Our dealers keep asking for a four-wheel robot base that university groups and inspection firms can use outdoors. Customers bolt on a computer, a scanner or a small arm and write their own software. It carries 30 kg, copes with lawns, gravel and rain, climbs a 20 degree slope with that load, turns on the spot and does at least 0.9 m/s. It should notice obstacles all round, drive itself onto a charger, and give the customer's gear power and data. When someone hits the stop or the power dies, I want it standing within half a metre, on the slope too, and staying there. Two hours of mixed driving per charge, please.

It has to pass a 700 mm doorway and fit an 800 mm long van rack, with the mounting surface no higher than 320 mm and 60 mm clear underneath. Aim for 30 kg without payload, since two people lift it. Stay at 25.9 V and 540 W of drive power in all, to suit the packs and chargers that the dealers stock. The charger has a three-pole XLR plug; its socket has a 26 x 31 mm flange. The 433 MHz radio modem is given too: base 72 x 76 mm, 18 high, four M3 screws on 62 x 60, cable out of the bottom.

Figure on 100 a year at a middle price: dearer than a teaching kit, but a lab should be able to buy it without a special grant. We're a small robot builder with a few fitters, and we can't pay for steel moulds. The dealers do repairs with hand tools, so a dead motor mustn't mean stripping the whole robot.

---

**1. What the slope and the spot turn ask of a wheel**

I plan for 65 kg with payload: 638 N, or 160 N a wheel.

- Slope: 638 x sin 20° = 218 N; 218 x 0.134 m / 4 = 7.3 N m a wheel. Soft ground adds to that, and the lower pair carries more; I estimate up to 12 N m there.
- Spot turn: at a friction of 0.8 each tyre scrubs sideways with 128 N. With a 330 wheelbase and a 520 track, 128 x 165/260 x 0.134 = 10.9 N m.

So each wheel needs about 12 N m for short spells.

**2. Fixed wheels that skid**

Steered wheels could also turn on the spot, but a 268 x 100 tyre sweeps a circle of 286. Two of them leave 700 - 572 = 128 mm of doorway for the body. Roller wheels would clog in grass and gravel. I take four fixed wheels and steer by speed. The 11 x 4.00-5 air tyres are the only springs, so on rough ground a wheel can go light.

**3. One motor per wheel**

One motor a side with chains saves two gearboxes, but needs 24 N m from each and a chain to tension inside a sealed body. The 540 W divide into four motors of 135 W. Through 96:1 at 70%, 0.18 N m x 96 x 0.7 = 12 N m; 7,200 / 96 = 75 rpm gives 1.05 m/s. A 10 A limit allows 19 N m at peak. The motors lie in opposed pairs, with 3 mm between their encoders, and that sets the body's width.

**4. A wheel drive that comes out sideways**

A wheel on the gearbox's own shaft would be simplest, but the side force alone puts 128 x 0.134 = 17 N m of bending into the gearbox. So each wheel has its own axle in two 6203 bearings, and a jaw coupling (16 N m, 32 peak) passes little but torque.

- The bearings' middles are 22 apart, and the wheel's middle is 27 beyond the outer one. That bearing sees 160 x 49/22 + 128 x 134/22 = 1.14 kN, against a catalogue static rating of about 4.7 kN.
- Bending at the 17 mm journal: (160 x 27 + 17,150) N mm / 482 mm³ = 45 MPa. The notch at its shoulder may treble that to 135, against a fatigue strength of about 400 MPa for 42CrMo4 bought quenched and tempered. A wheel that carries a double share on rough ground doubles both figures, and they still hold.
- Two spacers of 10 ±0.02 separate the inner and outer rings, so that the axle nut clamps the inner rings and barely loads the balls.
- The housing's 62 spigot enters the body from outside, and everything behind it is slimmer. Four M6 screws hold it, within reach once the wheel is off.

**5. A cast tub and a cast cover**

A welded sheet box would still need its four drive seats machined after welding, and every post added. Sand casting in A356 brings posts, skids, battery stops and bosses in one piece, and its patterns suit 100 a year without steel moulds. It asks for draft (4° on the tub's sides, 6° on the cover) and for metal paths that feed thick places. The tub's wall is 5.5; a rib 18 thick feeds each drive boss. The cover has a 4 mm deck and fourteen milled pads, 9 thick, left undrilled for the customer's M5 or M6 threads.

**6. Battery low, electronics above it**

The belly is at 85 and the skids at 70. The battery (220 x 130 x 74) lies on foam between the axles, with its top at 171; the electronics tray lies at 180, the joint is at 242 and the pads at 285. The heavy pack stays low, and lifting the cover shows the controller, power and driver boards. Each driver board sheds heat into the aluminium tray through a soft pad. There is no fan, so the controller must cut the current as the motors warm.

**7. Seeing past the tyres**

Sixteen sealed ultrasonic heads ring the cover. Level at 262, the four beside the wheels would look into tyre crowns at 268. These sit at 266 and lean back 15°: 63.5 mm out, over the crown, the beam's axis is at 266 + 63.5 x tan 15° = 283. They miss low objects, which are left to the level heads.

**8. Stop, dock and radio**

- Each motor has a spring-applied brake: 0.15 x 96 = 14.4 N m at the wheel when its coil is dead. The stop's two contacts cut the motor relay and the drivers' enable line. The enable line closes the brakes at once; the relay alone closes them only when the motor rail's voltage sinks, which motors driven by a slope can delay. Either contact, or a dead battery, must therefore cut the coils' supply, whatever the motors feed back; that circuit has to be worked out and tested.
- The stop's head stands 5.4 proud of the rear frame; the start button lies 11 deep in the pocket.
- On the nose, infrared receivers find the dock. Two plungers stand 3 mm ahead of the charging pins, so they trip first. Horns reach further still and guard both.
- The radio sits in an open recess in the nose; its cable drops through a sealed hole.

**9. Cables**

No cable crosses a turning joint. Motor leads plug into their axle's driver board. The three leads to the cover have slack, so that it lifts before they are unplugged.

**Making**

- Tub and cover: sand cast, aged to T6, milled, painted with machined faces masked.
- Housings and motor plates (6061), axles (42CrMo4) and spacers (free-cutting steel): turned; bearing journals ground.
- Nose bracket: milled 6061.
- Tray, strap and rear panel: 1.9 mm 5052, laser-cut; tray and strap are bent.
- Foam, heat pads and window: laser-cut.
- Bought: gearmotors, couplings, bearings, wheels, battery, sensors, controls.

**Assembly**

1. Build four wheel drives on the bench; slide them into the tub and bolt them.
2. Stick on the vent membranes; fit foam, battery and strap.
3. Fit the loaded tray, then rear panel, nose and radio.
4. With the main switch off, plug in the tub's looms, then the battery; lay the gasket.
5. Fit heads, sockets and sonar board to the cover; plug in, close with eleven M5 screws, add the aerial.
6. Bolt on the wheels.

To change a motor, take off the aerial, cover and one wheel, unplug the battery, the cover's leads and the drive's own three, and draw that drive out.

**Check against the brief**

- Payload 30 kg: wheels (100 kg each, against 65 kg in all) and bearings (section 4) carry it; deck stiffness to be tested.
- 20° slope: met for short climbs on firm ground. If the upper wheels go light, the lower pair needs 218 x 0.134 / 2 = 14.6 N m each, over the rated 12 but under the peak of 19. Long climbs and soft ground are to be tested.
- Spot turn: met for short turns on firm ground. At 0.8 friction it takes 10.9 N m, and the 15 N m that all four motors can give together covers 0.8 x 15/10.9 = 1.1. Heat in long turning is to be tested.
- Speed: met on the level, with 1.05 m/s at 24 V and still 1.05 x 21/24 = 0.92 m/s on a nearly empty pack; firm ground takes far less than the rated torque behind these figures, so the motors turn faster. The 0.3 m/s planned for descents misses the need, so I ask the buyer whether it may stand.
- Stop within 0.5 m: about 0.2 m on the level, to be tested. On the slope I estimate 0.35 m at best and 0.9 m at worst with all four wheels gripping, so it is missed there. Stronger brakes would bring a tall payload nearer to tipping. So the controller must hold descents to 0.3 m/s by a tilt sensor on its board, which isn't in the model yet. If the brakes bite 0.25 s late, which would explain the 0.9 m, the slope first brings the robot to 0.3 + 0.25 x 218/65 = 1.14 m/s; that makes 0.25 x (0.3 + 1.14)/2 + 65 x 1.14² / (2 x 212) = 0.38 m while all four brake fully. But braking downhill lightens the upper pair. With the loaded robot's centre of mass at 250, say, and a friction of 0.8, that pair carries 638 x cos 20° / 2 - 283 x 250/330 = 85 N and brakes with 68. That leaves 215 + 68 - 218 = 65 N, and 0.18 + 65 x 1.14² / (2 x 65) = 0.83 m, so the slope stays missed. Brakes that bite within 0.15 s would meet the robot at 0.8 m/s and make it 0.15 x (0.3 + 0.8)/2 + 65 x 0.8² / (2 x 65) = 0.40 m. The new brake supply has to be worked out for that, and tested with the highest payload allowed.
- Staying put: met while all four wheels grip, with 57.6 / 0.134 = 430 N against 218. If a tall payload lifts the upper wheels, two give only 215 N, so it is missed there and payload height needs a limit. It must be worked out for braking downhill too, and tested with 30 kg; if a scanner or small arm exceeds it, the wheelbase must grow, and past 330 x 12/10.9 = 363 mm the spot turn needs more than the motors' rated torque.
- Two hours: 25.9 x 20 = 518 Wh allows 259 W on average; to be tested.
- Size: met, 620 wide, 701 long, pads at 285. The aerial's tip stands about 1.5 above the pads, so a full-length payload plate needs a cut-out.
- Clearance: met, 70 under the skids.
- Mass 30 kg: missed. Castings 12.9, drives and wheels 16.2, battery 3.3 and the rest 1.9 make about 34 kg. Sand-cast walls can't cheaply lose 4 kg, so I ask the buyer: may two people lift 17 kg each?
- 25.9 V and 540 W: met, as the motors' rated output; they draw 4 x 6.4 x 24 = 614 W for it, and more at short peaks. Four motors at 10 A with every outlet loaded would overdraw the 40 A pack, so the controller must hold the four together to 32 A, a limit still missing from the model: 40, less 5 for the outlet, 2.1 for the logic rail and 0.6 for the brakes. When all four pull alike, that leaves each 8 A, or 15 N m.
- Rain: seals to be tested. The skids' drains are open, so no wading.
- Lawns and gravel: not shown. A 20° slope takes a friction of at least tan 20° = 0.36, which wet grass may not give. Grip and drag must be measured there; if they fall short, the tyres must change.
- Obstacle sensing: to be tested.
- Docking: not shown. The dock itself has yet to be designed, then tried with the robot.
- Customer's power and data: met, two M12 sockets.
- Charger and radio: met, with a three-pole XLR socket of 26 x 31, and a recess 80 wide for the radio's 72 x 76 base, with M3 threads on 62 x 60 and the cable hole beneath.
- Repair with hand tools: met for motors, boards and wheels; a wheel bearing needs a puller and a press, so dealers get housing, axle and bearings, with the seal and the axle's coupling hub pressed on, as one ready-built spare, dearer than a bearing.
- No steel moulds: met. Middle price: not costed; that needs quotes for 100 a year before release.

**Not yet safe on a slope**

The model that follows still lacks the new brake supply, the tilt sensor with its speed limit, the motors' joint current limit and the payload's height limit; all four hold up its release.

design.py (build123d, millimetres) builds the pieces and their assembly, and ends with product, the parts list, where each made piece names the folder of its shop programs. Its other words: bodies: what moves as one, the first standing still; joins: how the copies of a body hold; joints: a tree, each at 0 in the pose drawn; holds_by: the pair that keeps a setting, or hand, or load; rolls: how it runs on the floor; cables: drawn only; order: each copy with the way it comes from, and how far; show: about six seconds of the product at work; along: threaded on before the wire is fixed; carries: the load of its use; yearly: how many are made in a year; spec: the ratings, loads, sizes and flows of such a product; drives: what moves each axis; tools: tool points with their payload; tolerances: datums, sizes and fits that matter, by piece. Part 1 of 3:

FILE: design.py
"""Four-wheel skid-steered research base: a cast tub and cover on four geared wheel cartridges.

The nose points to -y and the robot's left side to +x. The castings' origin lies on the floor, under the middle of the cover.
"""

import functools
import math

from build123d import *


# Running gear
TYRE_D, TYRE_W = 268, 100  # 11 x 4.00-5
TRACK, WHEELBASE = 520, 330
FRONT_AXLE = -160
REAR_AXLE = FRONT_AXLE + WHEELBASE
AXLE_Z = TYRE_D / 2
WHEELS = {"front left": (1, FRONT_AXLE), "front right": (-1, FRONT_AXLE), "rear left": (1, REAR_AXLE), "rear right": (-1, REAR_AXLE)}

# The body's outline at the joint: a rectangle with its corners cut
HALF_L, HALF_W = 333, 200
END_HALF, SIDE_HALF = 100, 242  # half of the straight end, half of the straight side
CORNER_ANGLE = math.degrees(math.atan2(HALF_L - SIDE_HALF, HALF_W - END_HALF))
BAND_R = 10
JOINT_Z, BAND_Z = 242, 230  # the tub's flange: its face, its underside

# Tub
TUB_INSET, TUB_CORNER_R, TUB_EDGE_R = 5, 30, 8
TUB_DRAFT, QUARTER_DRAFT, TAIL_DRAFT = 4, 2.5, 1.5  # sides and nose, rear corners, tail
TUB_WALL = 5.5
BELLY_Z = 85
FLOOR_Z = BELLY_Z + TUB_WALL
CHIN_Z, CHIN_ANGLE = 190, 37  # the nose slopes back from the bracket's lower edge
TAIL_Y, TAIL_ANGLE = 270, 15  # the belly rises toward the tail
SKID_X, SKID_W, SKID_Z = 170, 27, 70
SKIDS = [(-137, 100), (170, 140)]  # middle and length
DRAINS, DRAIN_D = [(s * SKID_X, y) for s in (1, -1) for y in (-115, 215)], 5.5  # each hollow skid is a sump
SEAT_X, SEAT_D, SEAT_BORE, SEAT_BACK = 182, 92, 62, 172  # cartridge seat, H7: its face, its bore, the boss's inner face
SEAT_PCD, SEAT_BOSS_D, SEAT_BOSS_CHAMFER = 78, SEAT_D + 2 * TUB_WALL, 7.5  # the boss carries a full wall round the sunk seat
FEED_RIB_W, FEED_RIB_T, FEED_RIB_R = 20, 18, 4  # it feeds a cartridge boss as the casting freezes; its thickness counts the wall
VENT_D, VENT_DEEP = 3, 16
VENTS = [(y, 224) for y in (-27, -10, 7, 24, 41)] + [(y, 207) for y in (-27, -10, 7)] + [(7, 190)]
MEMBRANE_W, MEMBRANE_H, MEMBRANE_T, MEMBRANE_AT = 86, 50, 0.3, (7, 207)  # behind the vents
NOSE_PAD_W, NOSE_PAD_T = 170, 15
NOSE_WINDOW_W, NOSE_WINDOW_H = 122, 35
SHELF_W, SHELF_END, SHELF_Z = 112, -200, 232  # bridge under the nose recess
PILLAR_Y, PILLAR_D = SHELF_END - 8, 14  # it props the bridge's far end against the gasket's load
FRAME_TOP_W, FRAME_BOTTOM_W, FRAME_Z, FRAME_FLARE = 172, 158, 122, 35  # raised frame round the rear pocket
POCKET_W, POCKET_H, POCKET_DEEP, POCKET_R, POCKET_Z = 140, 85, 24, 5, 173  # cored and not milled, since the tub is too long to stand under the spindle
POCKET_WALL, POCKET_LEDGE = 7, 5
GASKET_INSET, GASKET_D, GROOVE_W, GROOVE_DEEP = 3.5, 2, 2.4, 1.6
BAY_Y = 5  # middle of battery and tray
TRAY_Z, POST_D, POST_TAPPED, COVER_THREAD = 180, 13, 9.5, 10
TRAY_POSTS = [(x, BAY_Y + y) for x in (-160, 160) for y in (-90, 90)]
STRAP_Z, STRAP_BAR_Z = 104, 102
STRAP_POSTS = [(x, BAY_Y + y) for x in (-30, 30) for y in (-82, 82)]

# Cover
LIP_Z, SCREW_SEAT_Z, DECK_Z, PAD_Z = 247, 246, 280, 285
COVER_INSET, COVER_DRAFT, COVER_CORNER_R, COVER_EDGE_R = 4, 6, 9, 5
COVER_WALL, DECK_T = 4.5, 4
CEILING_Z = DECK_Z - DECK_T
NOTCH_W, NOTCH_END, NOTCH_R, NOTCH_SCOOP = 80, -212, 8, 21
SCREW_INSET, SCREW_SEAT_D, NICHE_W = 14, 10, 20
SCREW_SEAL_T = 1  # bonded seal under each head
NOSE_SCREW, SIDE_SCREW_Y = (48.5, -323), 116
PAD_PITCH, PAD_L = 113, 36
MIDDLE_PAD_W, SIDE_PAD_W, SIDE_PAD_X = 100, 42, 147
CORNER_PAD_W, CORNER_PAD_L, CORNER_PAD_X, CORNER_PAD_Y = 66, 72, 142, 197
SONAR_Z, SONAR_BOSS_R, SONAR_BOSS_TOP, BOSS_LEAN, BOSS_BLEND = 262, 18, 279, 7, 3
SONAR_BOSS_T, SONAR_THREAD = 14, 18  # M18 x 1
MIDDLE_SONAR_Y, WHEEL_SONAR_Y = 57, 175
WHEEL_SONAR_TILT, WHEEL_SONAR_Z, WHEEL_SONAR_INSET = 15, 266, 3.5  # the boss beside each wheel leans back, so that its head looks over the tread
HOLLOW_FLARE, HOLLOW_R = 8, 2  # the hollow behind a sonar boss: how far each side opens toward its mouth, its corners
PORT_BOSS, PORT_BOSS_FLAT = (-HALF_W, 0, 180), 16  # for the payload's two sockets, on the right side
PORT_PITCH, PORT_THREAD = 26, 16  # M16 x 1.5
RIB_T, RIB_H, RIB_X, RIB_YS = 4, 10, 88, (-150, 150)


def on_corner(along, inset, sx, sy):
    """A place on a cut corner, measured from the body's end, and the way that the corner faces."""
    a = math.radians(CORNER_ANGLE)
    x, y = END_HALF + along * math.cos(a) - inset * math.sin(a), HALF_L - along * math.sin(a) - inset * math.cos(a)
    return sx * x, sy * y, math.degrees(math.atan2(sy * math.cos(a), sx * math.sin(a)))


# x, y and heading of the sixteen sonar heads: down the left side from nose to tail, then down the right
SONARS = [place for s in (1, -1) for place in (
    (s * 74, -HALF_L, -90), on_corner(51, 0, s, -1), *[(s * HALF_W, y, 90 - s * 90) for y in (-WHEEL_SONAR_Y, -MIDDLE_SONAR_Y, MIDDLE_SONAR_Y, WHEEL_SONAR_Y)],
    on_corner(51, 0, s, 1), (s * 62, HALF_L, 90))]
END_SONARS = [place for place in SONARS if abs(place[1]) == HALF_L]  # their bosses are solid, the others hollow
WHEEL_SONARS = [place for place in SONARS if abs(place[1]) == WHEEL_SONAR_Y]
NICHES = [*[on_corner(91, SCREW_INSET, sx, sy) for sx in (1, -1) for sy in (-1, 1)],
          *[(s * (HALF_W - SCREW_INSET), y, 90 - s * 90) for s in (1, -1) for y in (-SIDE_SCREW_Y, SIDE_SCREW_Y)], (0, HALF_L - SCREW_INSET, 90)]
COVER_SCREWS = [(x, y) for x, y, _ in NICHES] + [(s * NOSE_SCREW[0], NOSE_SCREW[1]) for s in (1, -1)]

# Tapped holes: thread -> pitch, clearance hole
PITCH = {3: 0.5, 4: 0.7, 5: 0.8, 6: 1}
CLEAR = {3: 3.4, 4: 4.5, 5: 5.5, 6: 6.6}

# Wheel
RIM_D, RIM_BEAD_D, RIM_W, RIM_T = 142, 127, 76, 1.5
WHEEL_PCD, WHEEL_SPIGOT_D = 47, 24
TREAD_PITCHES, TREAD_DEEP, TREAD_ROW = 40, 3.5, 17
SIDEWALL_RIBS, SIDEWALL_RIB_D = [(78, 43.5), (104, 49)], 2  # radius and distance from the middle plane; section

# Cartridge, along the axle, outward from the seat's face
WHEEL_AT = TRACK / 2 - SEAT_X
HOUSING_FLANGE_D, HOUSING_FLANGE_T, HOUSING_NOSE_D, HOUSING_NOSE = 90, 10, 50, 66
SPIGOT_D, SPIGOT_L, BELL_D, BELL_BORE, BELL_END = SEAT_BORE - 0.04, 12, 61, 44, -33.5
O_RING_AT, O_RING_ROOT_D, O_RING_GROOVE = -6, 58.8, 2.65
BEARING_BORE, BEARING_D, BEARING_W = 17, 40, 12  # 6203
JOURNAL_D = BEARING_BORE + 0.005  # the middle of k5
INNER_BEARING, OUTER_BEARING = 23, 45  # where each begins
SHOULDER_D, SPACER_D = 35, 22
SPACER_BORE, OUTER_SPACER_D = BEARING_BORE + 0.1, BEARING_D - 0.2
SPACER_L = OUTER_BEARING - INNER_BEARING - BEARING_W
SPACER_BAND, HOUSING_BAND = 0.02, 0.04  # plus or minus: on both spacers' length; on the housing's shoulder and its circlip groove's outer flank
COLLAR_D, COLLAR_W = SHOULDER_D - 0.6, 2  # centres the inner spacer in the outer one until the axle is in
SEAL_SHAFT_D, SEAL_W = 25, 7
HUB_D, HUB_T = 62, 9
HUB_HOLE_D, HUB_HOLE_PCD = 13, 44  # they lighten the flange between its bolts
HUB_FACE = WHEEL_AT - RIM_T
CIRCLIP_T, CIRCLIP_GROOVE_D, CIRCLIP_GROOVE_W = 1.75, 42.5, 1.85  # DIN 472, 40
NUT_D, NUT_H, RELIEF_D, RELIEF_W = 28, 7, 15.4, 1.6  # M17 x 1
STUB_D, STUB_PRESS, STUB_START, STUB_END, CENTRE_DEEP = 12, 0.03, 15, -4, 3
KEYS = {"axle": (4, 16, 2.5, 6), "motor": (5, 18, 3, -22)}  # DIN 6885 A: width, length, the keyway's depth, its middle
COUPLING_D, COUPLING_L, COUPLING_HUB, PULLER_PCD = 34, 44, 17, 25
COUPLING_AT = STUB_START - COUPLING_L / 2
MOTOR_PLATE_T, MOTOR_PLATE_PILOT, MOTOR_PLATE_PCD, MOTOR_PLATE_THREAD = 4, 1.5, 53, 9.5
MOTOR_FACE = BELL_END - MOTOR_PLATE_T
GEARBOX_D, GEARBOX_L, GEARBOX_PILOT_D, GEARBOX_PCD, GEARBOX_SHAFT_D, GEARBOX_SHAFT = 45, 54, 28, 35, 14, 25
SHAFT_D = {"axle": STUB_D, "motor": GEARBOX_SHAFT_D}
MOTOR_D, MOTOR_L, BRAKE_D, BRAKE_L, ENCODER_D, ENCODER_L = 44, 67, 38, 14, 36, 8
MOTOR_TAIL = MOTOR_FACE - GEARBOX_L - MOTOR_L

# Docking head on the nose; heights from the floor
NOSE_W, NOSE_H, NOSE_T = 152, 45, 8
NOSE_Z = CHIN_Z + NOSE_H / 2
HORN_W, HORN_H, HORN_L, HORN_TIP = 8, 25, 22, 5
WINDOW_W, WINDOW_H, WINDOW_T, WINDOW_Z, WINDOW_R = 110, 11, 3, 222, 3.5
SLIT_W, SLIT_H, SLIT_R = 100, 7, 3
NOSE_BOLT_X, DOWEL_Z = 70, 200
DOWEL_PRESS, DOWEL_SLIP, DOWEL_DEEP = 2.98, 3.1, 6  # for 3 m6, in the bracket and in the tub
DOCK_Z, PIN_X, PLUNGER_X = 204, 32, 51
PIN_D, PIN_L, SLEEVE_D, SLEEVE_L = 8, 3, 9, 10
PLUNGER_L = SLEEVE_L + PIN_L + 3  # the switches trip before the pins meet the dock's sprung plates
SLEEVE_SHANK_D = 7
PIN_WASHER_T, PIN_NUT_H, LUG_T = 0.8, 3.2, 0.8  # each lug is clamped between two nuts
LUG_AT = -PIN_WASHER_T - PIN_NUT_H - LUG_T
NOSE_SEAL_W, NOSE_SEAL_H, NOSE_SEAL_R = 130, 41, 8  # the middle line of the groove in the bracket's back
DOCK_POSTS, DOCK_POST_L = [(-18, 213.5), (18, 213.5)], 8

# Recess plate and radio
PLATE_W, PLATE_L, PLATE_T, PLATE_Y = 78, 116, 3.04, -271
OBLONG_W, OBLONG_L, OBLONG_R, OBLONG_Y = 22, 48, 6, -272
OBLONG_SEAL = 3.5  # from the hole's edge to the middle of its seal's groove
PLATE_SCREWS = [(x, y) for x in (-25, 25) for y in (-286, -240)]
PLATE_SINK_D = 6.8
SPARE_HOLES = [(25, -254), (-25, -272)]
RADIO_W, RADIO_L, RADIO_H, RADIO_Y, RADIO_EAR_T = 48, 76, 18, -277, 1.5
SMA_D, SMA_L = 6.35, 5  # 1/4-36
RADIO_SCREWS = [(x, RADIO_Y + y) for x in (-31, 31) for y in (-30, 30)]

# Rear panel; u runs to the right and v upward from its middle, as one faces it
PANEL_W, PANEL_H, PANEL_T = POCKET_W - 3, POCKET_H - 3, 1.9
PANEL_GASKET_T, PANEL_GASKET_SQUEEZED = 5, 3.5  # thick enough to take up the cast ledge's millimetre
PANEL_SPACER_D, PANEL_SPACER_BORE, PANEL_GASKET_WEB = 6, 3.2, 2.5  # each screw tightens on a spacer in the gasket
DISPLAY_GASKET_W, DISPLAY_GASKET_H, DISPLAY_GASKET_T, DISPLAY_GASKET_AT = 42, 24, 1.5, (29, 11.5)
UPPER_ROW, LOWER_ROW = 11, -16
BUZZER_AT, STOP_AT, TOGGLE_AT, START_AT, XLR_AT = (-52, UPPER_ROW), (-52, LOWER_ROW), (-6, LOWER_ROW), (19, LOWER_ROW), (49, LOWER_ROW - 1)
FUSES_AT = [(-27, UPPER_ROW), (-6, UPPER_ROW), (-27, LOWER_ROW)]
BAR_AT, BAR_W, BAR_H = (26, 8), 25.4, 10.2
LAMPS_AT = [(45, 5 + 6.5 * k) for k in range(3)]
DISPLAY_POSTS = [(13, 18), (57, 18), (57, 5)]
PANEL_SCREWS = [(-28, -34), (28, -34), (-62, 35), (62, 35)]
XLR_HOLES, XLR_FRAME_T = [(-9.5, 12), (9.5, -12)], 4  # D series: 19 x 24 about a 24 hole
XLR_SCREWS = [(XLR_AT[0] + u, XLR_AT[1] + v) for u, v in XLR_HOLES]

# Battery, strap and tray
BATTERY_W, BATTERY_L, BATTERY_H = 220, 130, 74
FOAM_T, FOAM_SQUEEZED = 10, 6.7  # thick enough to take up the cast floor's millimetre
FOAM_W, FOAM_L, FOAM_PITCH = 200, 30, 86
BATTERY_Z = FLOOR_Z + FOAM_SQUEEZED
XT90_W, XT90_T, XT90_NOSE, XT90_GRIP, XT90_PITCH = 21, 10, 10, 28, 11
XT90_AT = (85, BAY_Y - BATTERY_L / 2 - 7)
HATCH_W, HATCH_L = 38, 24  # the battery's plug stands up through the tray
STOP_W, STOP_T, STOP_H = 70, 8.5, 26  # cast stops at the battery's ends
RAMP_W, RAMP_H = 4.5, 10  # on their tops, to lead the end pads in
END_PAD_W, END_PAD_H, END_PAD_Z = 60, 12, 108
SHEET_T, BEND_R = 1.9, 2
STRAP_W, STRAP_FOOT = 80, 22
STRAP_PAD_W, STRAP_PAD_L, STRAP_PAD_T, STRAP_PAD_SQUEEZED = STRAP_W + 10, 56, 3, 2  # wider than the strap, so that its edges can't chafe the pack
TRAY_W, TRAY_L, TRAY_LIP = 336, 250, 12
TRAY_TOP = TRAY_Z + SHEET_T
STANDOFF_D, STANDOFF_L, BOARD_T = 4.2, 6, 1.6
BOARD_Z = TRAY_Z + STANDOFF_L
SONAR_BOARD_Z = CEILING_Z - 10
SONAR_POSTS = [(x, y) for x in (-56, 56) for y in (-46, 46)]
CLIPS = [(sx * 120, sy * 92) for sx in (1, -1) for sy in (-1, 1)]
CLIP_D, CLIP_T, CLIP_REACH = 8, 1.2, 12
TRAY_CLIPS = {"charging": (136, -80, 90), "nose": (-136, -100, -90), "display": (-87, 115, 90), "panel": (110, 115, 90)}  # screw and turn
FUSE_AT, FUSE_SCREW_PITCH, FUSE_STUD_PITCH = (98, -100), 60, 30
RELAY_AT, RELAY_SCREW_PITCH = (18, BAY_Y), 44
FOOT_T = 3  # the feet of relay, fuse holder and brake resistor
FOOT_SCREWS = [(FUSE_AT[0] + s * FUSE_SCREW_PITCH / 2, FUSE_AT[1]) for s in (1, -1)] + [(RELAY_AT[0], RELAY_AT[1] + s * RELAY_SCREW_PITCH / 2) for s in (1, -1)]
TRAY_NUTS = FOOT_SCREWS + [(x, y) for x, y, _ in TRAY_CLIPS.values()]
RESISTOR_AT, RESISTOR_HOLES = (-24, BAY_Y), [(x, y) for x in (-18.5, 18.5) for y in (-17.5, 17.5)]  # 100 W aluminium case
RESISTOR_SCREWS = [(RESISTOR_AT[0] + x, RESISTOR_AT[1] + y) for x, y in RESISTOR_HOLES]
HEAT_PAD_W, HEAT_PAD_L, HEAT_PAD_T = 84, 14, 4.5  # squeezed by a tenth, with about 50 N

# Boards: size, screw holes and sockets, from each board's middle
DISPLAY_AT, DISPLAY_BACK, DOCK_BOARD_Z = (31, 18), 8, 219
SONAR_SOCKETS = {f"sonar {8 * half + k + 1}": (x, y) for half, x in enumerate((-50, 50)) for k, y in enumerate(range(-35, 36, 10))}
BOARDS = {
    "controller": dict(size=(102, 102), holes=[(x, y) for x in (-46.5, 46.5) for y in (-46.5, 46.5)], sockets={
        "encoder front right": (-30, -44), "encoder front left": (-12, -44), "front driver": (18, -44), "encoder rear right": (-30, 44), "encoder rear left": (-12, 44), "rear driver": (18, 44),
        "power": (44, -25), "sonar": (44, -3), "display": (44, 22), "dock": (-44, -26), "radio": (-44, -5), "user": (-44, 14), "stop": (-44, 32)}),
    "driver": dict(size=(100, 70), holes=[(x, y) for x in (-45, 45) for y in (-30, 30)], sockets={
        "motor a": (-22, -29), "motor b": (22, -29), "brake a": (-45.5, 17), "brake b": (45.5, 17), "supply": (26, 27), "signal": (-24, 29)}),
    "power": dict(size=(110, 100), holes=[(x, y) for x in (-50, 50) for y in (-45, 45)], sockets={
        "battery": (6, -43), "resistor": (-24, -16), "contacts": (-47, -22), "front driver": (-48, 2), "rear driver": (-48, 18), "coil": (-48, 33), "controller": (-24, 44), "panel": (24, 43), "dock": (32, -44), "outlet": (47.5, -30)}),
    "sonar": dict(size=(120, 100), holes=SONAR_POSTS, sockets={**SONAR_SOCKETS, "controller": (0, 43)}),
    "display": dict(size=(60, 34), corner=11, holes=[(u - DISPLAY_AT[0], v - DISPLAY_AT[1]) for u, v in DISPLAY_POSTS], sockets={"controller": (0, 12), "buzzer": (-23, 11), "start": (-25, -10)}),
    "dock": dict(size=(84, 20), holes=[(x, z - DOCK_BOARD_Z) for x, z in DOCK_POSTS], sockets={"controller": (0, -5), "left plunger": (34, -5), "right plunger": (-34, -5)}),
}

UP, DOWN = (Align.CENTER, Align.CENTER, Align.MIN), (Align.CENTER, Align.CENTER, Align.MAX)
FRONT = Plane(origin=(0, -HALF_L, 0), x_dir=(1, 0, 0), z_dir=(0, -1, 0))  # on the nose pad: x to the robot's left, y up
REAR = Plane(origin=(0, HALF_L, POCKET_Z), x_dir=(-1, 0, 0), z_dir=(0, 1, 0))  # on the rear frame: u, v
PANEL = REAR.offset(PANEL_GASKET_SQUEEZED - POCKET_DEEP)  # the rear panel's back
ON_TRAY = {"controller": Pos(-105, BAY_Y, BOARD_Z), "front driver": Pos(0, BAY_Y - 83, BOARD_Z), "rear driver": Pos(0, BAY_Y + 83, BOARD_Z) * Rot(0, 0, 180), "power": Pos(108, BAY_Y, BOARD_Z)}
BOARD_PLACES = {**ON_TRAY, "sonar": Pos(0, 0, SONAR_BOARD_Z) * Rot(0, 180, 0), "display": PANEL.location * Pos(*DISPLAY_AT, PANEL_T - DISPLAY_BACK - BOARD_T),
                "dock": FRONT.location * Pos(0, DOCK_BOARD_Z, -DOCK_POST_L - BOARD_T)}
TRAY_STANDOFFS = [tuple((place * Pos(*hole)).position)[:2] for name, place in ON_TRAY.items() for hole in BOARDS[name.split()[-1]]["holes"]]


def facing(x, y, heading, z=0):
    """An upright plane through x, y, z that looks along the heading; its own y points up."""
    a = math.radians(heading)
    return Plane(origin=(x, y, z), x_dir=(-math.sin(a), math.cos(a), 0), z_dir=(math.cos(a), math.sin(a), 0))


def seat(side, y):
    """The face of a cartridge's seat, looking outward."""
    return facing(side * SEAT_X, y, 90 - side * 90, AXLE_Z)


LEANING_SEAT = Location((0, WHEEL_SONAR_Z, -WHEEL_SONAR_INSET), (-WHEEL_SONAR_TILT, 0, 0))  # from the upright plane of a boss beside a wheel


def sonar_seat(place):
    """The face under a sonar head's bezel, looking along its beam."""
    return Plane(facing(*place).location * LEANING_SEAT) if place in WHEEL_SONARS else facing(*place, SONAR_Z)


PORTS = [facing(*PORT_BOSS, SONAR_Z).location * Pos(s * PORT_PITCH / 2, 0) for s in (1, -1)]  # the payload's power, its data


def ring_of(pcd, start=45):
    """Four places on a bolt circle."""
    return [(pcd / 2 * math.cos(math.radians(a)), pcd / 2 * math.sin(math.radians(a))) for a in range(start, start + 360, 90)]


def turned(*corners):
    """A section through the z axis, from (radius, z) corners."""
    with BuildSketch(Plane.XZ) as section:
        Polygon(*corners, align=None)
    return section.sketch


def tapped(m, deep, drilled=None):
    """The room of a tapped hole below z = 0: its thread, at the major diameter, and the tap drill's end under it."""
    core = (m - PITCH[m]) / 2
    drilled = drilled or deep + 3 * PITCH[m]
    with BuildPart() as hole:
        revolve(turned((0, 0), (m / 2, 0), (m / 2, -deep), (core, -deep), (core, -drilled), (0, -drilled - core * math.tan(math.radians(20)))), Axis.Z)
    return hole.part


# ---------------------------------------------------------------- Castings

def outline(inset=0, radius=0, notch=False):
    """The body's outline, moved in by inset; with the nose recess, if asked."""
    half = [(END_HALF, -HALF_L), (HALF_W, -SIDE_HALF), (HALF_W, SIDE_HALF), (END_HALF, HALF_L)]
    recess = [(-NOTCH_W / 2, -HALF_L), (-NOTCH_W / 2, NOTCH_END), (NOTCH_W / 2, NOTCH_END), (NOTCH_W / 2, -HALF_L)] if notch else []
    with BuildSketch() as plan:
        Polygon(*half, *[(-x, y) for x, y in reversed(half)], *recess, align=None)
        if inset:
            offset(amount=-inset, kind=Kind.INTERSECTION)
        if radius:
            fillet(plan.vertices(), radius)
    return plan.sketch


def level(body, z):
    """A body's largest level face at a height."""
    return body.faces().filter_by(Plane.XY).filter_by_position(Axis.Z, z - 0.1, z + 0.1).sort_by(SortBy.AREA)[-1]


def hull(wall=0):
    """The tub's drafted body with its sloping chin and tail; with a wall, the room inside it."""
    top = JOINT_Z if wall else BAND_Z
    with BuildPart() as body:
        with BuildSketch(Plane.XY.offset(top)):
            add(outline(TUB_INSET + wall))
        extrude(amount=BELLY_Z + wall - top)
        for least, most, angle in ((-HALF_L, SIDE_HALF, TUB_DRAFT), (SIDE_HALF, HALF_L - 20, QUARTER_DRAFT), (HALF_L - 20, HALF_L, TAIL_DRAFT)):
            draft(body.faces().filter_by(Plane.XY, reverse=True).filter_by_position(Axis.Y, least, most), Plane.XY.offset(BAND_Z), -angle)
        fillet(body.edges().filter_by(Plane.XY, reverse=True), TUB_CORNER_R - wall)
        for y, z, angle in ((-HALF_L, CHIN_Z, -CHIN_ANGLE), (TAIL_Y, BELLY_Z, TAIL_ANGLE)):
            split(bisect_by=Plane(Location((0, y, z), (angle, 0, 0))).offset(wall), keep=Keep.TOP)
        under = body.faces().filter_by(lambda f: f.normal_at().Z < -0.5)
        fillet(Compound(under).edges(), TUB_EDGE_R - wall)
    return body.part


def nose_pad():
    """The face that takes the docking head."""
    with BuildSketch() as pad:
        Polygon((2 - NOSE_PAD_W / 2, CHIN_Z), (NOSE_PAD_W / 2 - 2, CHIN_Z), (NOSE_PAD_W / 2, BAND_Z), (-NOSE_PAD_W / 2, BAND_Z), align=None)
        fillet(pad.vertices().group_by(Axis.Y)[0], 4)
    return pad.sketch


def rear_frame():
    """The raised frame round the rear pocket, in the panel's u and v."""
    top, bottom = BAND_Z - POCKET_Z, FRAME_Z - POCKET_Z
    with BuildSketch() as frame:
        Polygon((-FRAME_BOTTOM_W / 2, bottom), (FRAME_BOTTOM_W / 2, bottom), (FRAME_TOP_W / 2, top), (-FRAME_TOP_W / 2, top), align=None)
        fillet(frame.vertices().group_by(Axis.Y)[0], POCKET_R)
    return frame.sketch


def rear_window():
    """The opening behind the rear panel: a ledge all round, with a lug for each screw."""
    w, h = POCKET_W / 2 - POCKET_LEDGE, POCKET_H / 2 - POCKET_LEDGE
    (lug_u, lug_v), (corner_u, corner_v) = PANEL_SCREWS[1], PANEL_SCREWS[3]
    half = [(lug_u + 6, lug_v + 4), (lug_u + 6, -h), (w, -h), (w, corner_v - 13), (corner_u - 12, h)]
    with BuildSketch() as window:
        Polygon(*half, *[(-u, v) for u, v in reversed(half)], align=None)
        fillet(window.vertices(), 3.5)
    return window.sketch


@functools.cache
def tub_outside():
    """The tub's outer form: hull, band, nose pad, rear frame and four skids."""
    with BuildPart() as tub:
        add(hull())
        with BuildSketch(Plane.XY.offset(BAND_Z)):
            add(outline(0, BAND_R))
        extrude(amount=JOINT_Z - BAND_Z)
        fillet(level(tub, BAND_Z).inner_wires()[0].edges(), 3)
        with BuildSketch(FRONT):
            add(nose_pad())
        extrude(amount=-NOSE_PAD_T)
        add(Solid.extrude_taper(REAR.location * rear_frame().face(), (0, -14, 0), -FRAME_FLARE))
        for y, length in SKIDS:
            with BuildPart(mode=Mode.PRIVATE) as skid:
                with BuildSketch(Plane.XY.offset(FLOOR_Z)):
                    RectangleRounded(SKID_W, length, 10)
                extrude(amount=SKID_Z - FLOOR_Z, taper=TUB_DRAFT)
                fillet(skid.edges().group_by(Axis.Z)[0], 6)
            with Locations((SKID_X, y), (-SKID_X, y)):
                add(skid.part)
    return tub.part


def feed_rib(side, y):
    """A rib up the side wall, from a cartridge boss to the nearest cover screw's boss."""
    foot, head = [Vector(side * (HALF_W - TUB_INSET + (z - BAND_Z) * math.tan(math.radians(TUB_DRAFT))), along, z)
                  for along, z in ((y, AXLE_Z), (math.copysign(SIDE_SCREW_Y, y), (BAND_Z + JOINT_Z) / 2))]
    run = head - foot
    with BuildPart() as rib:
        with BuildSketch(Plane(origin=foot, x_dir=run.cross(Vector(0, side, 0)), z_dir=run).offset(SEAT_PCD / 2)) as section:
            Rectangle(FEED_RIB_T, FEED_RIB_W, align=(Align.MIN, Align.CENTER))
            Rectangle(TUB_WALL - 0.3, 2 * FEED_RIB_W, align=(Align.MIN, Align.CENTER))  # its root, in the wall
            fillet(section.vertices().filter_by(lambda v: abs(v.Y) < FEED_RIB_W - 1), FEED_RIB_R)
        extrude(amount=run.length)
    return rib.part


@functools.cache
def tub_room(stock=0):
    """The room inside the tub, round its bosses, posts and ribs."""
    with BuildPart() as room:
        add(hull(TUB_WALL))
        for y, length in SKIDS:  # the skids are hollow
            with BuildSketch(Plane.XY.offset(FLOOR_Z + 4)):
                with Locations((SKID_X, y), (-SKID_X, y)):
                    RectangleRounded(SKID_W - 2 * TUB_WALL, length - 2 * TUB_WALL, 5)
            extrude(amount=SKID_Z + TUB_WALL - FLOOR_Z - 4, taper=TUB_DRAFT)
        bosses, r = [seat(side, y).offset(SEAT_BACK - SEAT_X) for side, y in WHEELS.values()], SEAT_BOSS_D / 2
        boss = revolve(turned((0, 0), (r - SEAT_BOSS_CHAMFER, 0), (r, SEAT_BOSS_CHAMFER), (r, 25), (0, 25)), Axis.Z, mode=Mode.PRIVATE)
        with Locations(*bosses):  # cartridge bosses, each on a foot in its skid
            add(boss, mode=Mode.SUBTRACT)
            Box(30, AXLE_Z - SKID_Z, 25, align=(Align.CENTER, Align.MAX, Align.MIN), mode=Mode.SUBTRACT)
        add([feed_rib(side, y) for side, y in WHEELS.values()], mode=Mode.SUBTRACT)
        with BuildSketch(REAR):  # box behind the rear panel
            RectangleRounded(POCKET_W + 2 * POCKET_WALL, POCKET_H + 2 * POCKET_WALL, POCKET_R + 4)
        extrude(amount=-POCKET_DEEP - POCKET_WALL, mode=Mode.SUBTRACT)
        with BuildSketch(Plane.XY.offset(SHELF_Z)):  # bridge under the nose recess
            with Locations((0, SHELF_END)):
                RectangleRounded(SHELF_W, HALF_L + SHELF_END + 15, 12, align=(Align.CENTER, Align.MAX))
        extrude(amount=JOINT_Z - SHELF_Z, mode=Mode.SUBTRACT)
        with Locations((0, PILLAR_Y, FLOOR_Z)):
            Cone(PILLAR_D / 2 - 2, PILLAR_D / 2, SHELF_Z - FLOOR_Z, align=UP, mode=Mode.SUBTRACT)
        with BuildSketch(Plane.XY.offset(JOINT_Z)):  # bosses for the cover's screws
            with Locations(*[Location((x, y), heading) for x, y, heading in NICHES]):
                with Locations((6, 0)):
                    SlotCenterToCenter(12, 14)
        extrude(amount=-20, mode=Mode.SUBTRACT)
        for places, top in ((TRAY_POSTS, TRAY_Z), (STRAP_POSTS, STRAP_Z)):
            with Locations(*[(x, y, FLOOR_Z) for x, y in places]):
                Cone(POST_D / 2 + (top + stock - FLOOR_Z) / 50, POST_D / 2, top + stock - FLOOR_Z, align=UP, mode=Mode.SUBTRACT)
        with BuildSketch(Plane.XY.offset(FLOOR_Z)):  # a bar joins each pair of strap posts
            with Locations(*[(0, y) for x, y in STRAP_POSTS if x > 0]):
                Rectangle(2 * STRAP_POSTS[-1][0], POST_D - 1)
        extrude(amount=STRAP_BAR_Z - FLOOR_Z, taper=2, mode=Mode.SUBTRACT)
        with BuildSketch(Plane.XY.offset(FLOOR_Z - 1)):  # a web from each tray post to the wall
            with Locations(*[(x + math.copysign(20, x), y) for x, y in TRAY_POSTS]):
                Rectangle(40, 6)
        extrude(amount=(TRAY_Z - FLOOR_Z) / 2, taper=1, mode=Mode.SUBTRACT)
        x, lean = BATTERY_W / 2 + FOAM_SQUEEZED - 0.5, 0.7
        with BuildSketch(Plane.XZ.offset(-BAY_Y).move(Pos(0, 0, FLOOR_Z))):  # stops at the battery's ends
            Polygon((x, 0), (x + STOP_T, 0), (x + STOP_T - lean, STOP_H + RAMP_H), (x + lean + RAMP_W, STOP_H + RAMP_H), (x + lean, STOP_H), align=None)
            mirror(about=Plane.YZ)
        extrude(amount=STOP_W / 2, both=True, mode=Mode.SUBTRACT)
    return room.part


def plate_rebate():
    with BuildSketch() as rebate:
        with Locations((0, PLATE_Y)):
            RectangleRounded(PLATE_W + 0.6, PLATE_L + 0.6, 7)
    return rebate.sketch


def oblong(margin=0):
    """The cable way through the recess plate and the bridge, grown by a margin."""
    with BuildSketch() as window:
        with Locations((0, OBLONG_Y)):
            RectangleRounded(OBLONG_W + 2 * margin, OBLONG_L + 2 * margin, OBLONG_R + margin)
    return window.sketch


def oblong_groove():
    with BuildSketch() as groove:
        add(oblong(OBLONG_SEAL + GROOVE_W / 2))
        add(oblong(OBLONG_SEAL - GROOVE_W / 2), mode=Mode.SUBTRACT)
    return groove.sketch


def nose_window():
    with BuildSketch() as window:
        with Locations((0, NOSE_Z)):
            RectangleRounded(NOSE_WINDOW_W, NOSE_WINDOW_H, 4)
    return window.sketch


def gasket_line(inset=GASKET_INSET):
    """The outline that the cord follows, inside the band and round the nose recess."""
    return outline(inset, 5, notch=True)


def make_tub():
    """Sand cast and painted blue; the band, the nose pad and the rear frame are milled, and masked from the paint."""
    with BuildPart() as tub:
        add(tub_outside())
        add(tub_room(), mode=Mode.SUBTRACT)
        with BuildSketch(Plane.XY.offset(JOINT_Z)):  # gasket groove
            add(gasket_line())
            offset(amount=GROOVE_W / 2)
            add(offset(gasket_line(), -GROOVE_W / 2, mode=Mode.PRIVATE), mode=Mode.SUBTRACT)
        extrude(amount=-GROOVE_DEEP, mode=Mode.SUBTRACT)
        with BuildSketch(Plane.XY.offset(JOINT_Z)):
            add(plate_rebate())
        extrude(amount=-PLATE_T, mode=Mode.SUBTRACT)
        with BuildSketch(Plane.XY.offset(JOINT_Z)):
            add(oblong())
        extrude(amount=SHELF_Z - JOINT_Z, mode=Mode.SUBTRACT)
        with BuildSketch(Plane.XY.offset(JOINT_Z - PLATE_T)):  # for the seal under the plate
            add(oblong_groove())
        extrude(amount=-GROOVE_DEEP, mode=Mode.SUBTRACT)
        with Locations(*[(x, y, JOINT_Z) for x, y, _ in NICHES]):
            add(tapped(5, COVER_THREAD), mode=Mode.SUBTRACT)
        for places, m, through_to in ((COVER_SCREWS[len(NICHES):], 5, BAND_Z), (PLATE_SCREWS + RADIO_SCREWS, 3, SHELF_Z)):
            with Locations(*[(x, y, JOINT_Z) for x, y in places]):
                Cylinder(m / 2, JOINT_Z - through_to, align=DOWN, mode=Mode.SUBTRACT)
        with Locations(*[(x, y, TRAY_Z) for x, y in TRAY_POSTS], *[(x, y, STRAP_Z) for x, y in STRAP_POSTS]):
            add(tapped(4, POST_TAPPED), mode=Mode.SUBTRACT)
        with Locations(*[seat(side, y) for side, y in WHEELS.values()]):  # cartridge seats
            Cylinder(SEAT_D / 2, 15, align=UP, mode=Mode.SUBTRACT)
            Cylinder(SEAT_BORE / 2, SEAT_X - SEAT_BACK, align=DOWN, mode=Mode.SUBTRACT)
            Cone(SEAT_BORE / 2, SEAT_BORE / 2 + 1, 1, align=DOWN, mode=Mode.SUBTRACT)
            with Locations(*ring_of(SEAT_PCD)):
                Cylinder(3, SEAT_X - SEAT_BACK, align=DOWN, mode=Mode.SUBTRACT)
        with Locations(*[facing(side * HALF_W, y, 90 - side * 90, z) for side in (1, -1) for y, z in VENTS]):
            Cylinder(VENT_D / 2, VENT_DEEP, align=DOWN, mode=Mode.SUBTRACT)
        with Locations(*[(x, y, SKID_Z) for x, y in DRAINS]):
            Cylinder(DRAIN_D / 2, TUB_WALL, align=UP, mode=Mode.SUBTRACT)
        with BuildSketch(FRONT):  # nose
            add(nose_window())
        extrude(amount=-NOSE_PAD_T, mode=Mode.SUBTRACT)
        with Locations(FRONT):
            with Locations((NOSE_BOLT_X, WINDOW_Z), (-NOSE_BOLT_X, WINDOW_Z)):
                Cylinder(2, NOSE_PAD_T, align=DOWN, mode=Mode.SUBTRACT)
            with Locations((NOSE_BOLT_X, DOWEL_Z), (-NOSE_BOLT_X, DOWEL_Z)):
                Cylinder(DOWEL_SLIP / 2, DOWEL_DEEP, align=DOWN, mode=Mode.SUBTRACT)
        with BuildSketch(REAR):  # rear pocket
            RectangleRounded(POCKET_W, POCKET_H, POCKET_R)
        extrude(amount=-POCKET_DEEP, mode=Mode.SUBTRACT)
        with BuildSketch(REAR.offset(-POCKET_DEEP)):
            add(rear_window())
            with Locations(*PANEL_SCREWS):
                Circle(1.5)
        extrude(amount=-POCKET_WALL, mode=Mode.SUBTRACT)
    return tub.part


def deck_plan(wall=0):
    """The foot of the cover's wall, with a niche for each screw; with a wall, the foot of the room inside."""
    x, y = NOTCH_W / 2 + 2 + wall, -HALF_L + COVER_INSET + wall
    with BuildSketch() as plan:
        add(outline(COVER_INSET + wall))
        recess = [(x + NOTCH_SCOOP + 9, y - 9), (x, y + NOTCH_SCOOP), (x, NOTCH_END + 2 + wall)]
        Polygon(*recess, *[(-u, v) for u, v in reversed(recess)], align=None, mode=Mode.SUBTRACT)
        with Locations(*[Location((u, v), heading) for u, v, heading in NICHES]):
            with Locations((-COVER_CORNER_R - wall, 0)):
                Rectangle(40, NICHE_W + 2 * wall, align=(Align.MIN, Align.CENTER), mode=Mode.SUBTRACT)
        fillet(plan.vertices(), COVER_CORNER_R)
    return plan.sketch


def lip_plan(stock=0):
    """The edge of the cover's lip, round the nose recess."""
    with BuildSketch() as plan:
        add(outline(-stock, BAND_R + stock))
        with Locations((0, NOTCH_END - stock)):
            RectangleRounded(NOTCH_W - 2 * stock, HALF_L, NOTCH_R - stock, align=(Align.CENTER, Align.MAX), mode=Mode.SUBTRACT)
    return plan.sketch


def pads():
    """The fourteen mounting pads' faces."""
    with BuildSketch() as faces:
        with GridLocations(2 * CORNER_PAD_X, 2 * CORNER_PAD_Y, 2, 2):
            Rectangle(CORNER_PAD_W, CORNER_PAD_L)
        outermost = faces.vertices().filter_by(lambda v: abs(v.X) > CORNER_PAD_X and abs(v.Y) > CORNER_PAD_Y)
        fillet(outermost, 12)
        with GridLocations(2 * SIDE_PAD_X, PAD_PITCH, 2, 3):
            Rectangle(SIDE_PAD_W, PAD_L)
        with Locations(*[(0, k * PAD_PITCH) for k in (-1, 0, 1, 2)]):
            Rectangle(MIDDLE_PAD_W, PAD_L)
        square = faces.vertices().filter_by(lambda v: abs(v.X) < CORNER_PAD_X + 5 or abs(v.Y) < CORNER_PAD_Y)
        fillet(square, 3)
    return faces.sketch


def arch(flat=0, base=LIP_Z):
    """A boss's face, standing on the lip or another base; a flat in its top widens it."""
    r, lean = SONAR_BOSS_R, math.radians(BOSS_LEAN)
    x, z = flat / 2 + r * math.cos(lean), SONAR_BOSS_TOP - r + r * math.sin(lean)
    foot = x + (z - base) * math.tan(lean)
    with BuildSketch() as face:
        with BuildLine():
            Polyline((-x, z), (-foot, base), (foot, base), (x, z))
            if flat:
                RadiusArc((flat / 2, SONAR_BOSS_TOP), (x, z), r)
                RadiusArc((-x, z), (-flat / 2, SONAR_BOSS_TOP), r)
                Line((-flat / 2, SONAR_BOSS_TOP), (flat / 2, SONAR_BOSS_TOP))
            else:
                ThreePointArc((x, z), (0, SONAR_BOSS_TOP), (-x, z))
        make_face()
    return face.sketch

@functools.cache
def cover_outside():
    """The cover's outer form: lip, drafted wall, blended bosses and pads."""
    with BuildPart() as wall:
        with BuildSketch(Plane.XY.offset(LIP_Z)):
            add(deck_plan())
        extrude(amount=DECK_Z - LIP_Z)
        draft(wall.faces().filter_by(Axis.Z, reverse=True), Plane.XY.offset(LIP_Z), COVER_DRAFT)
        fillet(wall.edges().group_by(Axis.Z)[-1], COVER_EDGE_R)
    with BuildPart() as bossed:
        add(wall.part)
        with BuildSketch(*[facing(*place) for place in SONARS if place[0] > 0]):
            add(arch())
        extrude(amount=-SONAR_BOSS_T)
        fillet(bossed.edges(Select.NEW).filter_by_position(Axis.Z, LIP_Z + 1, DECK_Z), BOSS_BLEND)
        split(bisect_by=Plane.YZ)
        mirror(about=Plane.YZ)
        with BuildSketch(facing(*PORT_BOSS)):
            add(arch(PORT_BOSS_FLAT))
        extrude(amount=-SONAR_BOSS_T)
        fillet(bossed.edges(Select.NEW).filter_by_position(Axis.Z, LIP_Z + 1, DECK_Z), BOSS_BLEND)
    with BuildPart() as cover:
        add(wall.part)
        split(bisect_by=Plane.XY.offset(LIP_Z + 3), keep=Keep.BOTTOM)  # the wall's foot, blended into the lip
        with BuildSketch(Plane.XY.offset(JOINT_Z)):
            add(lip_plan())
        extrude(amount=LIP_Z - JOINT_Z)
        fillet(level(cover, LIP_Z).inner_wires()[0].edges(), 2)
        add(bossed.part)
        for pad in pads().faces():
            add(Solid.extrude_taper(pad.moved(Pos(0, 0, PAD_Z)), (0, 0, DECK_Z - PAD_Z), -10))
        fillet([edge for foot in level(cover, DECK_Z).inner_wires() for edge in foot.edges()], 2)
    return cover.part


def boss_hollow(leaning=False):
    """The room behind a sonar boss's face: it flares with the blend outside to leave an even wall, and the lip keeps its width for the gasket."""
    with BuildPart() as hollow:
        for deep, flare in ((COVER_WALL, 0), (SONAR_BOSS_T, HOLLOW_FLARE)):
            with BuildSketch(Plane((0, -flare, -deep))):
                add(arch(base=JOINT_Z - COVER_WALL))
                offset(amount=flare - COVER_WALL, kind=Kind.INTERSECTION)
        loft()
        split(bisect_by=Plane.ZX.offset(JOINT_Z + COVER_WALL))
        fillet(hollow.edges().group_by(Axis.Y)[0].group_by(Axis.Z)[1], HOLLOW_R + 0.5)
        if leaning:
            split(bisect_by=Plane(LEANING_SEAT).offset(-COVER_WALL), keep=Keep.BOTTOM)
        behind_face = hollow.faces().filter_by(lambda f: f.normal_at().Z > 0.9)
        fillet(Compound(behind_face).edges(), HOLLOW_R)
    return hollow.part


@functools.cache
def cover_room(stock=0):
    """The room under the deck, round its ribs and bosses."""
    with BuildPart() as room:
        with BuildSketch(Plane.XY.offset(JOINT_Z - stock)):
            add(deck_plan(COVER_WALL - 0.5 - stock * math.tan(math.radians(COVER_DRAFT))))
        extrude(amount=CEILING_Z - JOINT_Z + stock, taper=COVER_DRAFT)
        with BuildSketch(Plane.XY.offset(CEILING_Z)) as ribs:
            with Locations((RIB_X, 0), (-RIB_X, 0)):
                Rectangle(RIB_T + 1, 2 * HALF_L)
            with Locations(*[(0, y) for y in RIB_YS]):
                Rectangle(2 * HALF_W, RIB_T + 1)
            fillet(ribs.vertices().filter_by(lambda v: abs(v.X) < HALF_W and abs(v.Y) < HALF_L), 4)
        extrude(amount=-RIB_H, taper=3, mode=Mode.SUBTRACT)
        with Locations(*[(x, y, CEILING_Z) for x, y in SONAR_POSTS + CLIPS]):
            Cone(5, 5.6 + stock / 17, CEILING_Z - SONAR_BOARD_Z + stock, align=DOWN, mode=Mode.SUBTRACT)
        fillet(room.edges().group_by(Axis.Z)[-1], 3)
        with Locations(*[facing(*place) for place in SONARS if place not in END_SONARS + WHEEL_SONARS]):
            add(boss_hollow())
        with Locations(*[facing(*place) for place in WHEEL_SONARS]):
            add(boss_hollow(leaning=True))
    return room.part


def make_cover():
    """Sand cast and painted blue; the pads, the sonar faces and the lip's edge are milled, and masked from the paint."""
    with BuildPart() as cover:
        add(cover_outside())
        add(cover_room(), mode=Mode.SUBTRACT)
        with Locations(*[sonar_seat(place) for place in WHEEL_SONARS]):  # the leaning faces
            Cylinder(2 * SONAR_BOSS_R, SONAR_BOSS_T, align=UP, mode=Mode.SUBTRACT)
        with Locations(*[sonar_seat(place) for place in SONARS]):
            Cylinder(SONAR_THREAD / 2, 16, align=DOWN, mode=Mode.SUBTRACT)
        with Locations(*PORTS):
            Cylinder(PORT_THREAD / 2, 16, align=DOWN, mode=Mode.SUBTRACT)
        with Locations(*[(x, y, SCREW_SEAT_Z) for x, y in COVER_SCREWS]):
            Cylinder(SCREW_SEAT_D / 2, 2, align=UP, mode=Mode.SUBTRACT)
            Cylinder(CLEAR[5] / 2, SCREW_SEAT_Z - JOINT_Z, align=DOWN, mode=Mode.SUBTRACT)
        for places, m in ((SONAR_POSTS, 3), (CLIPS, 4)):
            with Locations(*[Location((x, y, SONAR_BOARD_Z), (180, 0, 0)) for x, y in places]):
                add(tapped(m, 2 * m), mode=Mode.SUBTRACT)
    return cover.part


# ---------------------------------------------------------------- Wheel: its middle plane at z = 0, its outer side toward +z

CROWN_R = 100  # across the tread


def crown(z, lift=0):
    """The tread's radius at z from its middle; lift sinks or raises it."""
    return TYRE_D / 2 - CROWN_R + math.sqrt((CROWN_R + lift) ** 2 - z ** 2)


def casing(thick=0):
    """The tyre's section without its blocks; with a thickness, the room inside it."""
    bead, wide = RIM_BEAD_D / 2, TYRE_W / 2 - thick
    heel, shoulder = (RIM_D / 2 + 1, RIM_W / 2 - thick), (crown(34, -TREAD_DEEP) - thick, 34 - thick / 2)
    flip = lambda p: (p[0], -p[1])
    with BuildSketch(Plane.XZ) as section:
        with BuildLine():
            Polyline(flip(heel), (bead, -heel[1]), (bead, heel[1]), heel)
            for way in (lambda p: p, flip):
                ThreePointArc(way(heel), way((97, wide)), way(shoulder))
            ThreePointArc(shoulder, (crown(0, -TREAD_DEEP) - thick, 0), flip(shoulder))
        make_face()
    return section.sketch


def make_tyre():
    """Turf tread: three rows of S-shaped blocks between two rows of split shoulder bars."""
    pitch = 360 / TREAD_PITCHES
    half = [(0, -8.6), (7, -5.5), (9, -1), (9, 2), (1.5, 1.6), (1.5, 3.2), (8.4, 3.9), (7, 5.8)]  # across, along
    with BuildPart() as blocks:
        for row in (-1, 0, 1):
            z = row * TREAD_ROW
            top = Plane(origin=(crown(z), 0, z), x_dir=(-z / CROWN_R, 0, math.sqrt(1 - (z / CROWN_R) ** 2)), z_dir=(math.sqrt(1 - (z / CROWN_R) ** 2), 0, z / CROWN_R))
            with BuildSketch(Plane(Rot(0, 0, pitch / 2 * abs(row)) * top.location)):
                Polygon(*[(0.85 * u, v) for u, v in half], *[(-0.85 * u, -v) for u, v in half], align=None)
            extrude(amount=-TREAD_DEEP - 1.5)
        for side in (1, -1):
            for start in (-3.8, 0.3):
                with BuildSketch(Plane.XZ.rotated((0, 0, start))):
                    with BuildLine():
                        edge = [(crown(27), side * 27), (123.5, side * 40), (110, side * 48.5)]
                        ThreePointArc(*edge)
                        Polyline(edge[2], (108, side * 45), (119, side * 36), (crown(27) - 6, side * 27), edge[0])
                    make_face()
                revolve(axis=Axis.Z, revolution_arc=3.5)
    with BuildPart() as tyre:
        revolve(casing(), Axis.Z)
        revolve(casing(5), Axis.Z, mode=Mode.SUBTRACT)
        with BuildSketch(Plane.XZ):  # two ribs on each sidewall
            with Locations(*[(r, side * z) for r, z in SIDEWALL_RIBS for side in (1, -1)]):
                Circle(SIDEWALL_RIB_D / 2)
        revolve(axis=Axis.Z)
        with PolarLocations(0, TREAD_PITCHES):
            add(blocks.part)
    return tyre.part


VALVE = Location((55.5, 0, 14), (0, -35, 0))  # where the valve leaves the rim's cone


def make_tube():
    with BuildPart() as tube:
        revolve(offset(casing(5), -0.2, mode=Mode.PRIVATE), Axis.Z)
        revolve(offset(casing(5), -1.4, mode=Mode.PRIVATE), Axis.Z, mode=Mode.SUBTRACT)
        with Locations(VALVE):
            with Locations((0, 0, -17)):
                Cylinder(4, 24, align=UP)
            Cone(6.5, 4, 12, align=UP)
            with Locations((0, 0, 12)):
                Cylinder(4.2, 18, align=UP)  # with its cap
    return tube.part


def make_rim():
    """Two pressed dishes, welded back to back."""
    bead, lip = RIM_BEAD_D / 2, RIM_D / 2
    outside = [(44, 0), (53, 4), (bead - 2, 21), (bead, 24), (bead, RIM_W / 2), (lip - 3, RIM_W / 2), (lip, RIM_W / 2 + 1.5), (lip, RIM_W / 2 + 4)]
    inside = [(lip - RIM_T, RIM_W / 2 + 4), (lip - 3.5, RIM_W / 2 + RIM_T), (bead - RIM_T, RIM_W / 2 + RIM_T), (bead - RIM_T, 24.5), (bead - 3.3, 21.8), (52, 5.2), (43.7, RIM_T), (WHEEL_SPIGOT_D / 2 + 0.1, RIM_T)]
    half = outside + inside
    with BuildPart() as rim:
        with BuildSketch(Plane.XZ) as section:
            Polygon(*half, *[(r, -z) for r, z in reversed(half[1:])], align=None)
            fillet(section.vertices().filter_by(lambda v: v.X < lip - 4 and abs(v.Y) > 3), 2.5)
        revolve(axis=Axis.Z)
        with Locations(*ring_of(WHEEL_PCD, 0)):
            Cylinder(CLEAR[6] / 2, 2 * RIM_T, mode=Mode.SUBTRACT)
    return rim.part


# ---------------------------------------------------------------- Wheel cartridge: z runs outward from the seat's face

CIRCLIP_AT = OUTER_BEARING + BEARING_W
AXLE_SHOULDER = OUTER_BEARING + BEARING_W
THREAD_END = INNER_BEARING - 1  # of the nut's thread; its relief runs on under the bearing
HUB_BACK = HUB_FACE - HUB_T
AXLE_END = WHEEL_AT + 4


def housing_section():
    """Outside and inside from the nose, then outside and inside from the bell, as (radius, z)."""
    nose, flange, spigot, bell, bore = HOUSING_NOSE_D / 2, HOUSING_FLANGE_D / 2, SPIGOT_D / 2, BELL_D / 2, BEARING_D / 2
    return (
        [(nose - 1, HOUSING_NOSE), (nose, HOUSING_NOSE - 1), (nose, HOUSING_FLANGE_T + 3), (nose + 3, HOUSING_FLANGE_T), (flange - 1, HOUSING_FLANGE_T), (flange, HOUSING_FLANGE_T - 1)],
        [(bore + 0.5, HOUSING_NOSE), (bore, HOUSING_NOSE - 1), (bore, INNER_BEARING), (SHOULDER_D / 2, INNER_BEARING)],
        [(bell - 0.5, BELL_END), (bell, BELL_END + 0.5), (bell, -SPIGOT_L - 1), (spigot, -SPIGOT_L), (spigot, 0), (flange - 0.5, 0), (flange, 0.5)],
        [(BELL_BORE / 2 + 0.5, BELL_END), (BELL_BORE / 2, BELL_END + 0.5), (BELL_BORE / 2, HOUSING_FLANGE_T), (SHOULDER_D / 2, INNER_BEARING - 4)])


def make_axle_housing():
    """Both bearings and the seal lie in one bore, 40 H7, the outer rings between a shoulder and a circlip; the spigot enters the tub's 62 H7."""
    nose_out, nose_in, bell_out, bell_in = housing_section()
    with BuildPart() as housing:
        revolve(turned(*bell_out, *reversed(nose_out), *nose_in, *reversed(bell_in)), Axis.Z)
        with BuildSketch(Plane.XY.offset(O_RING_AT - O_RING_GROOVE / 2)):
            Circle(HOUSING_FLANGE_D / 2)
            Circle(O_RING_ROOT_D / 2, mode=Mode.SUBTRACT)
        extrude(amount=O_RING_GROOVE, mode=Mode.SUBTRACT)
        with Locations((0, 0, CIRCLIP_AT)):
            Cylinder(CIRCLIP_GROOVE_D / 2, CIRCLIP_GROOVE_W, align=UP, mode=Mode.SUBTRACT)
        with Locations(*ring_of(SEAT_PCD)):
            Cylinder(CLEAR[6] / 2, HOUSING_FLANGE_T, align=UP, mode=Mode.SUBTRACT)
        with Locations(*[Location((x, y, BELL_END), (180, 0, 0)) for x, y in ring_of(MOTOR_PLATE_PCD)]):
            add(tapped(4, MOTOR_PLATE_THREAD), mode=Mode.SUBTRACT)
    return housing.part


def axle_section(stock=0):
    """From the stub, then from the wheel's spigot, as (radius, z); stock lies on the stub, the journal and the seal land."""
    stub, thread, journal, land, hub, spigot = (STUB_D + STUB_PRESS) / 2 + stock, BEARING_BORE / 2, JOURNAL_D / 2 + stock, SEAL_SHAFT_D / 2 + stock, HUB_D / 2, WHEEL_SPIGOT_D / 2
    return (
        [(STUB_D / 2 - 0.5, STUB_END), (stub, STUB_END + 0.5 + stock), (stub, STUB_START), (thread - 0.8, STUB_START), (thread, STUB_START + 0.8), (thread, THREAD_END), (journal, THREAD_END + RELIEF_W),
         (journal, AXLE_SHOULDER), (SEAL_SHAFT_D / 2 - 1, AXLE_SHOULDER), (land, AXLE_SHOULDER + 2.5 + 2.5 * stock), (land, HUB_BACK), (hub - 0.5, HUB_BACK), (hub, HUB_BACK + 0.5)],
        [(spigot - 1, AXLE_END), (spigot, AXLE_END - 1), (spigot, HUB_FACE), (hub - 0.5, HUB_FACE), (hub, HUB_FACE - 0.5)])


def make_axle():
    """Hub flange, seal land, bearing journal (17 k5), thread for the nut and keyed stub (12 r6), in one piece."""
    inner, outer = axle_section()
    with BuildPart() as axle:
        revolve(turned((0, STUB_END + CENTRE_DEEP), (CENTRE_DEEP * math.tan(math.radians(30)), STUB_END), *inner, *reversed(outer), (0, AXLE_END)), Axis.Z)
        with BuildSketch(Plane.XY.offset(THREAD_END)):  # the thread's relief
            Circle(SEAL_SHAFT_D / 2)
            Circle(RELIEF_D / 2, mode=Mode.SUBTRACT)
        extrude(amount=RELIEF_W, mode=Mode.SUBTRACT)
        with Locations(*[(x, y, HUB_FACE) for x, y in ring_of(WHEEL_PCD, 0)]):
            Cylinder(3, HUB_T, align=DOWN, mode=Mode.SUBTRACT)
        with Locations(*[(x, y, HUB_FACE) for x, y in ring_of(HUB_HOLE_PCD)]):
            Cylinder(HUB_HOLE_D / 2, HUB_T, align=DOWN, mode=Mode.SUBTRACT)
        with Locations(keyway("axle")):
            add(make_key("axle"), mode=Mode.SUBTRACT)
    return axle.part


def keyway(shaft):
    """The floor of the keyway in the axle or in the motor's shaft, on its +y side."""
    _, _, deep, middle = KEYS[shaft]
    return Plane(origin=(0, SHAFT_D[shaft] / 2 - deep, middle), x_dir=(0, 0, 1), z_dir=(0, 1, 0)).location


def spacer_section(d, bore):
    """Outside and inside, from the end at z = SPACER_L to the end at z = 0."""
    return [[(r + way * 0.3, SPACER_L), (r, SPACER_L - 0.3), (r, 0.3), (r + way * 0.3, 0)] for r, way in ((d / 2, -1), (bore / 2, 1))]


def collared_section():
    """The inner spacer, with its collar at mid-length, clear of both bearings' seals."""
    outside, inside = spacer_section(SPACER_D, SPACER_BORE)
    upper, lower = (SPACER_L + COLLAR_W) / 2, (SPACER_L - COLLAR_W) / 2
    return outside[:2] + [(SPACER_D / 2, upper), (COLLAR_D / 2, upper), (COLLAR_D / 2, lower), (SPACER_D / 2, lower)] + outside[2:], inside


def make_bearing_spacer():
    outside, inside = collared_section()
    with BuildPart() as spacer:
        revolve(turned(*outside, *reversed(inside)), Axis.Z)
    return spacer.part


def make_outer_spacer():
    outside, inside = spacer_section(OUTER_SPACER_D, SHOULDER_D)
    with BuildPart() as spacer:
        revolve(turned(*outside, *reversed(inside)), Axis.Z)
    return spacer.part


def motor_plate_section():
    """Outside and inside, from the pilot to the gearbox's face."""
    rim, pilot, top = BELL_D / 2, BELL_BORE / 2 - 0.03, MOTOR_PLATE_T + MOTOR_PLATE_PILOT
    bore = GEARBOX_PILOT_D / 2 + 0.02
    return ([(pilot - 0.4, top), (pilot, top - 0.4), (pilot, MOTOR_PLATE_T), (rim - 0.4, MOTOR_PLATE_T), (rim, MOTOR_PLATE_T - 0.4), (rim, 0.4), (rim - 0.4, 0)],
            [(bore + 0.4, top), (bore, top - 0.4), (bore, 0.4), (bore + 0.4, 0)])


def make_motor_plate():
    """From the gearbox's face at z = 0; its pilot enters the housing's bell."""
    outside, inside = motor_plate_section()
    with BuildPart() as plate:
        revolve(turned(*outside, *reversed(inside)), Axis.Z)
        with Locations(*ring_of(GEARBOX_PCD, 0), *ring_of(MOTOR_PLATE_PCD)):
            Hole(CLEAR[4] / 2)
    return plate.part


def make_inner_ring():
    with BuildPart() as ring:
        Cylinder(12.2, BEARING_W, align=UP)
        Hole(BEARING_BORE / 2)
    return ring.part


def make_outer_ring():
    """With the balls and both seals"""
    with BuildPart() as ring:
        Cylinder(BEARING_D / 2, BEARING_W, align=UP)
        chamfer(ring.edges().filter_by(GeomType.CIRCLE), 0.3)
        Hole(12.45)
        with Locations((0, 0, 0), (0, 0, BEARING_W)):
            Cylinder(16.3, 0.6, mode=Mode.SUBTRACT)
    return ring.part


def make_circlip():
    outer = CIRCLIP_GROOVE_D / 2
    with BuildPart() as ring:
        with BuildSketch():
            Circle(outer)
            with Locations((0, -0.8)):
                Circle(outer - 3.1, mode=Mode.SUBTRACT)
            with Locations((6, -17.3), (-6, -17.3)):
                Circle(3)  # lugs, with their plier holes
                Circle(1.25, mode=Mode.SUBTRACT)
            Rectangle(7, 2 * outer, align=(Align.CENTER, Align.MAX), mode=Mode.SUBTRACT)
            Circle(outer, mode=Mode.INTERSECT)
        extrude(amount=CIRCLIP_T)
    return ring.part
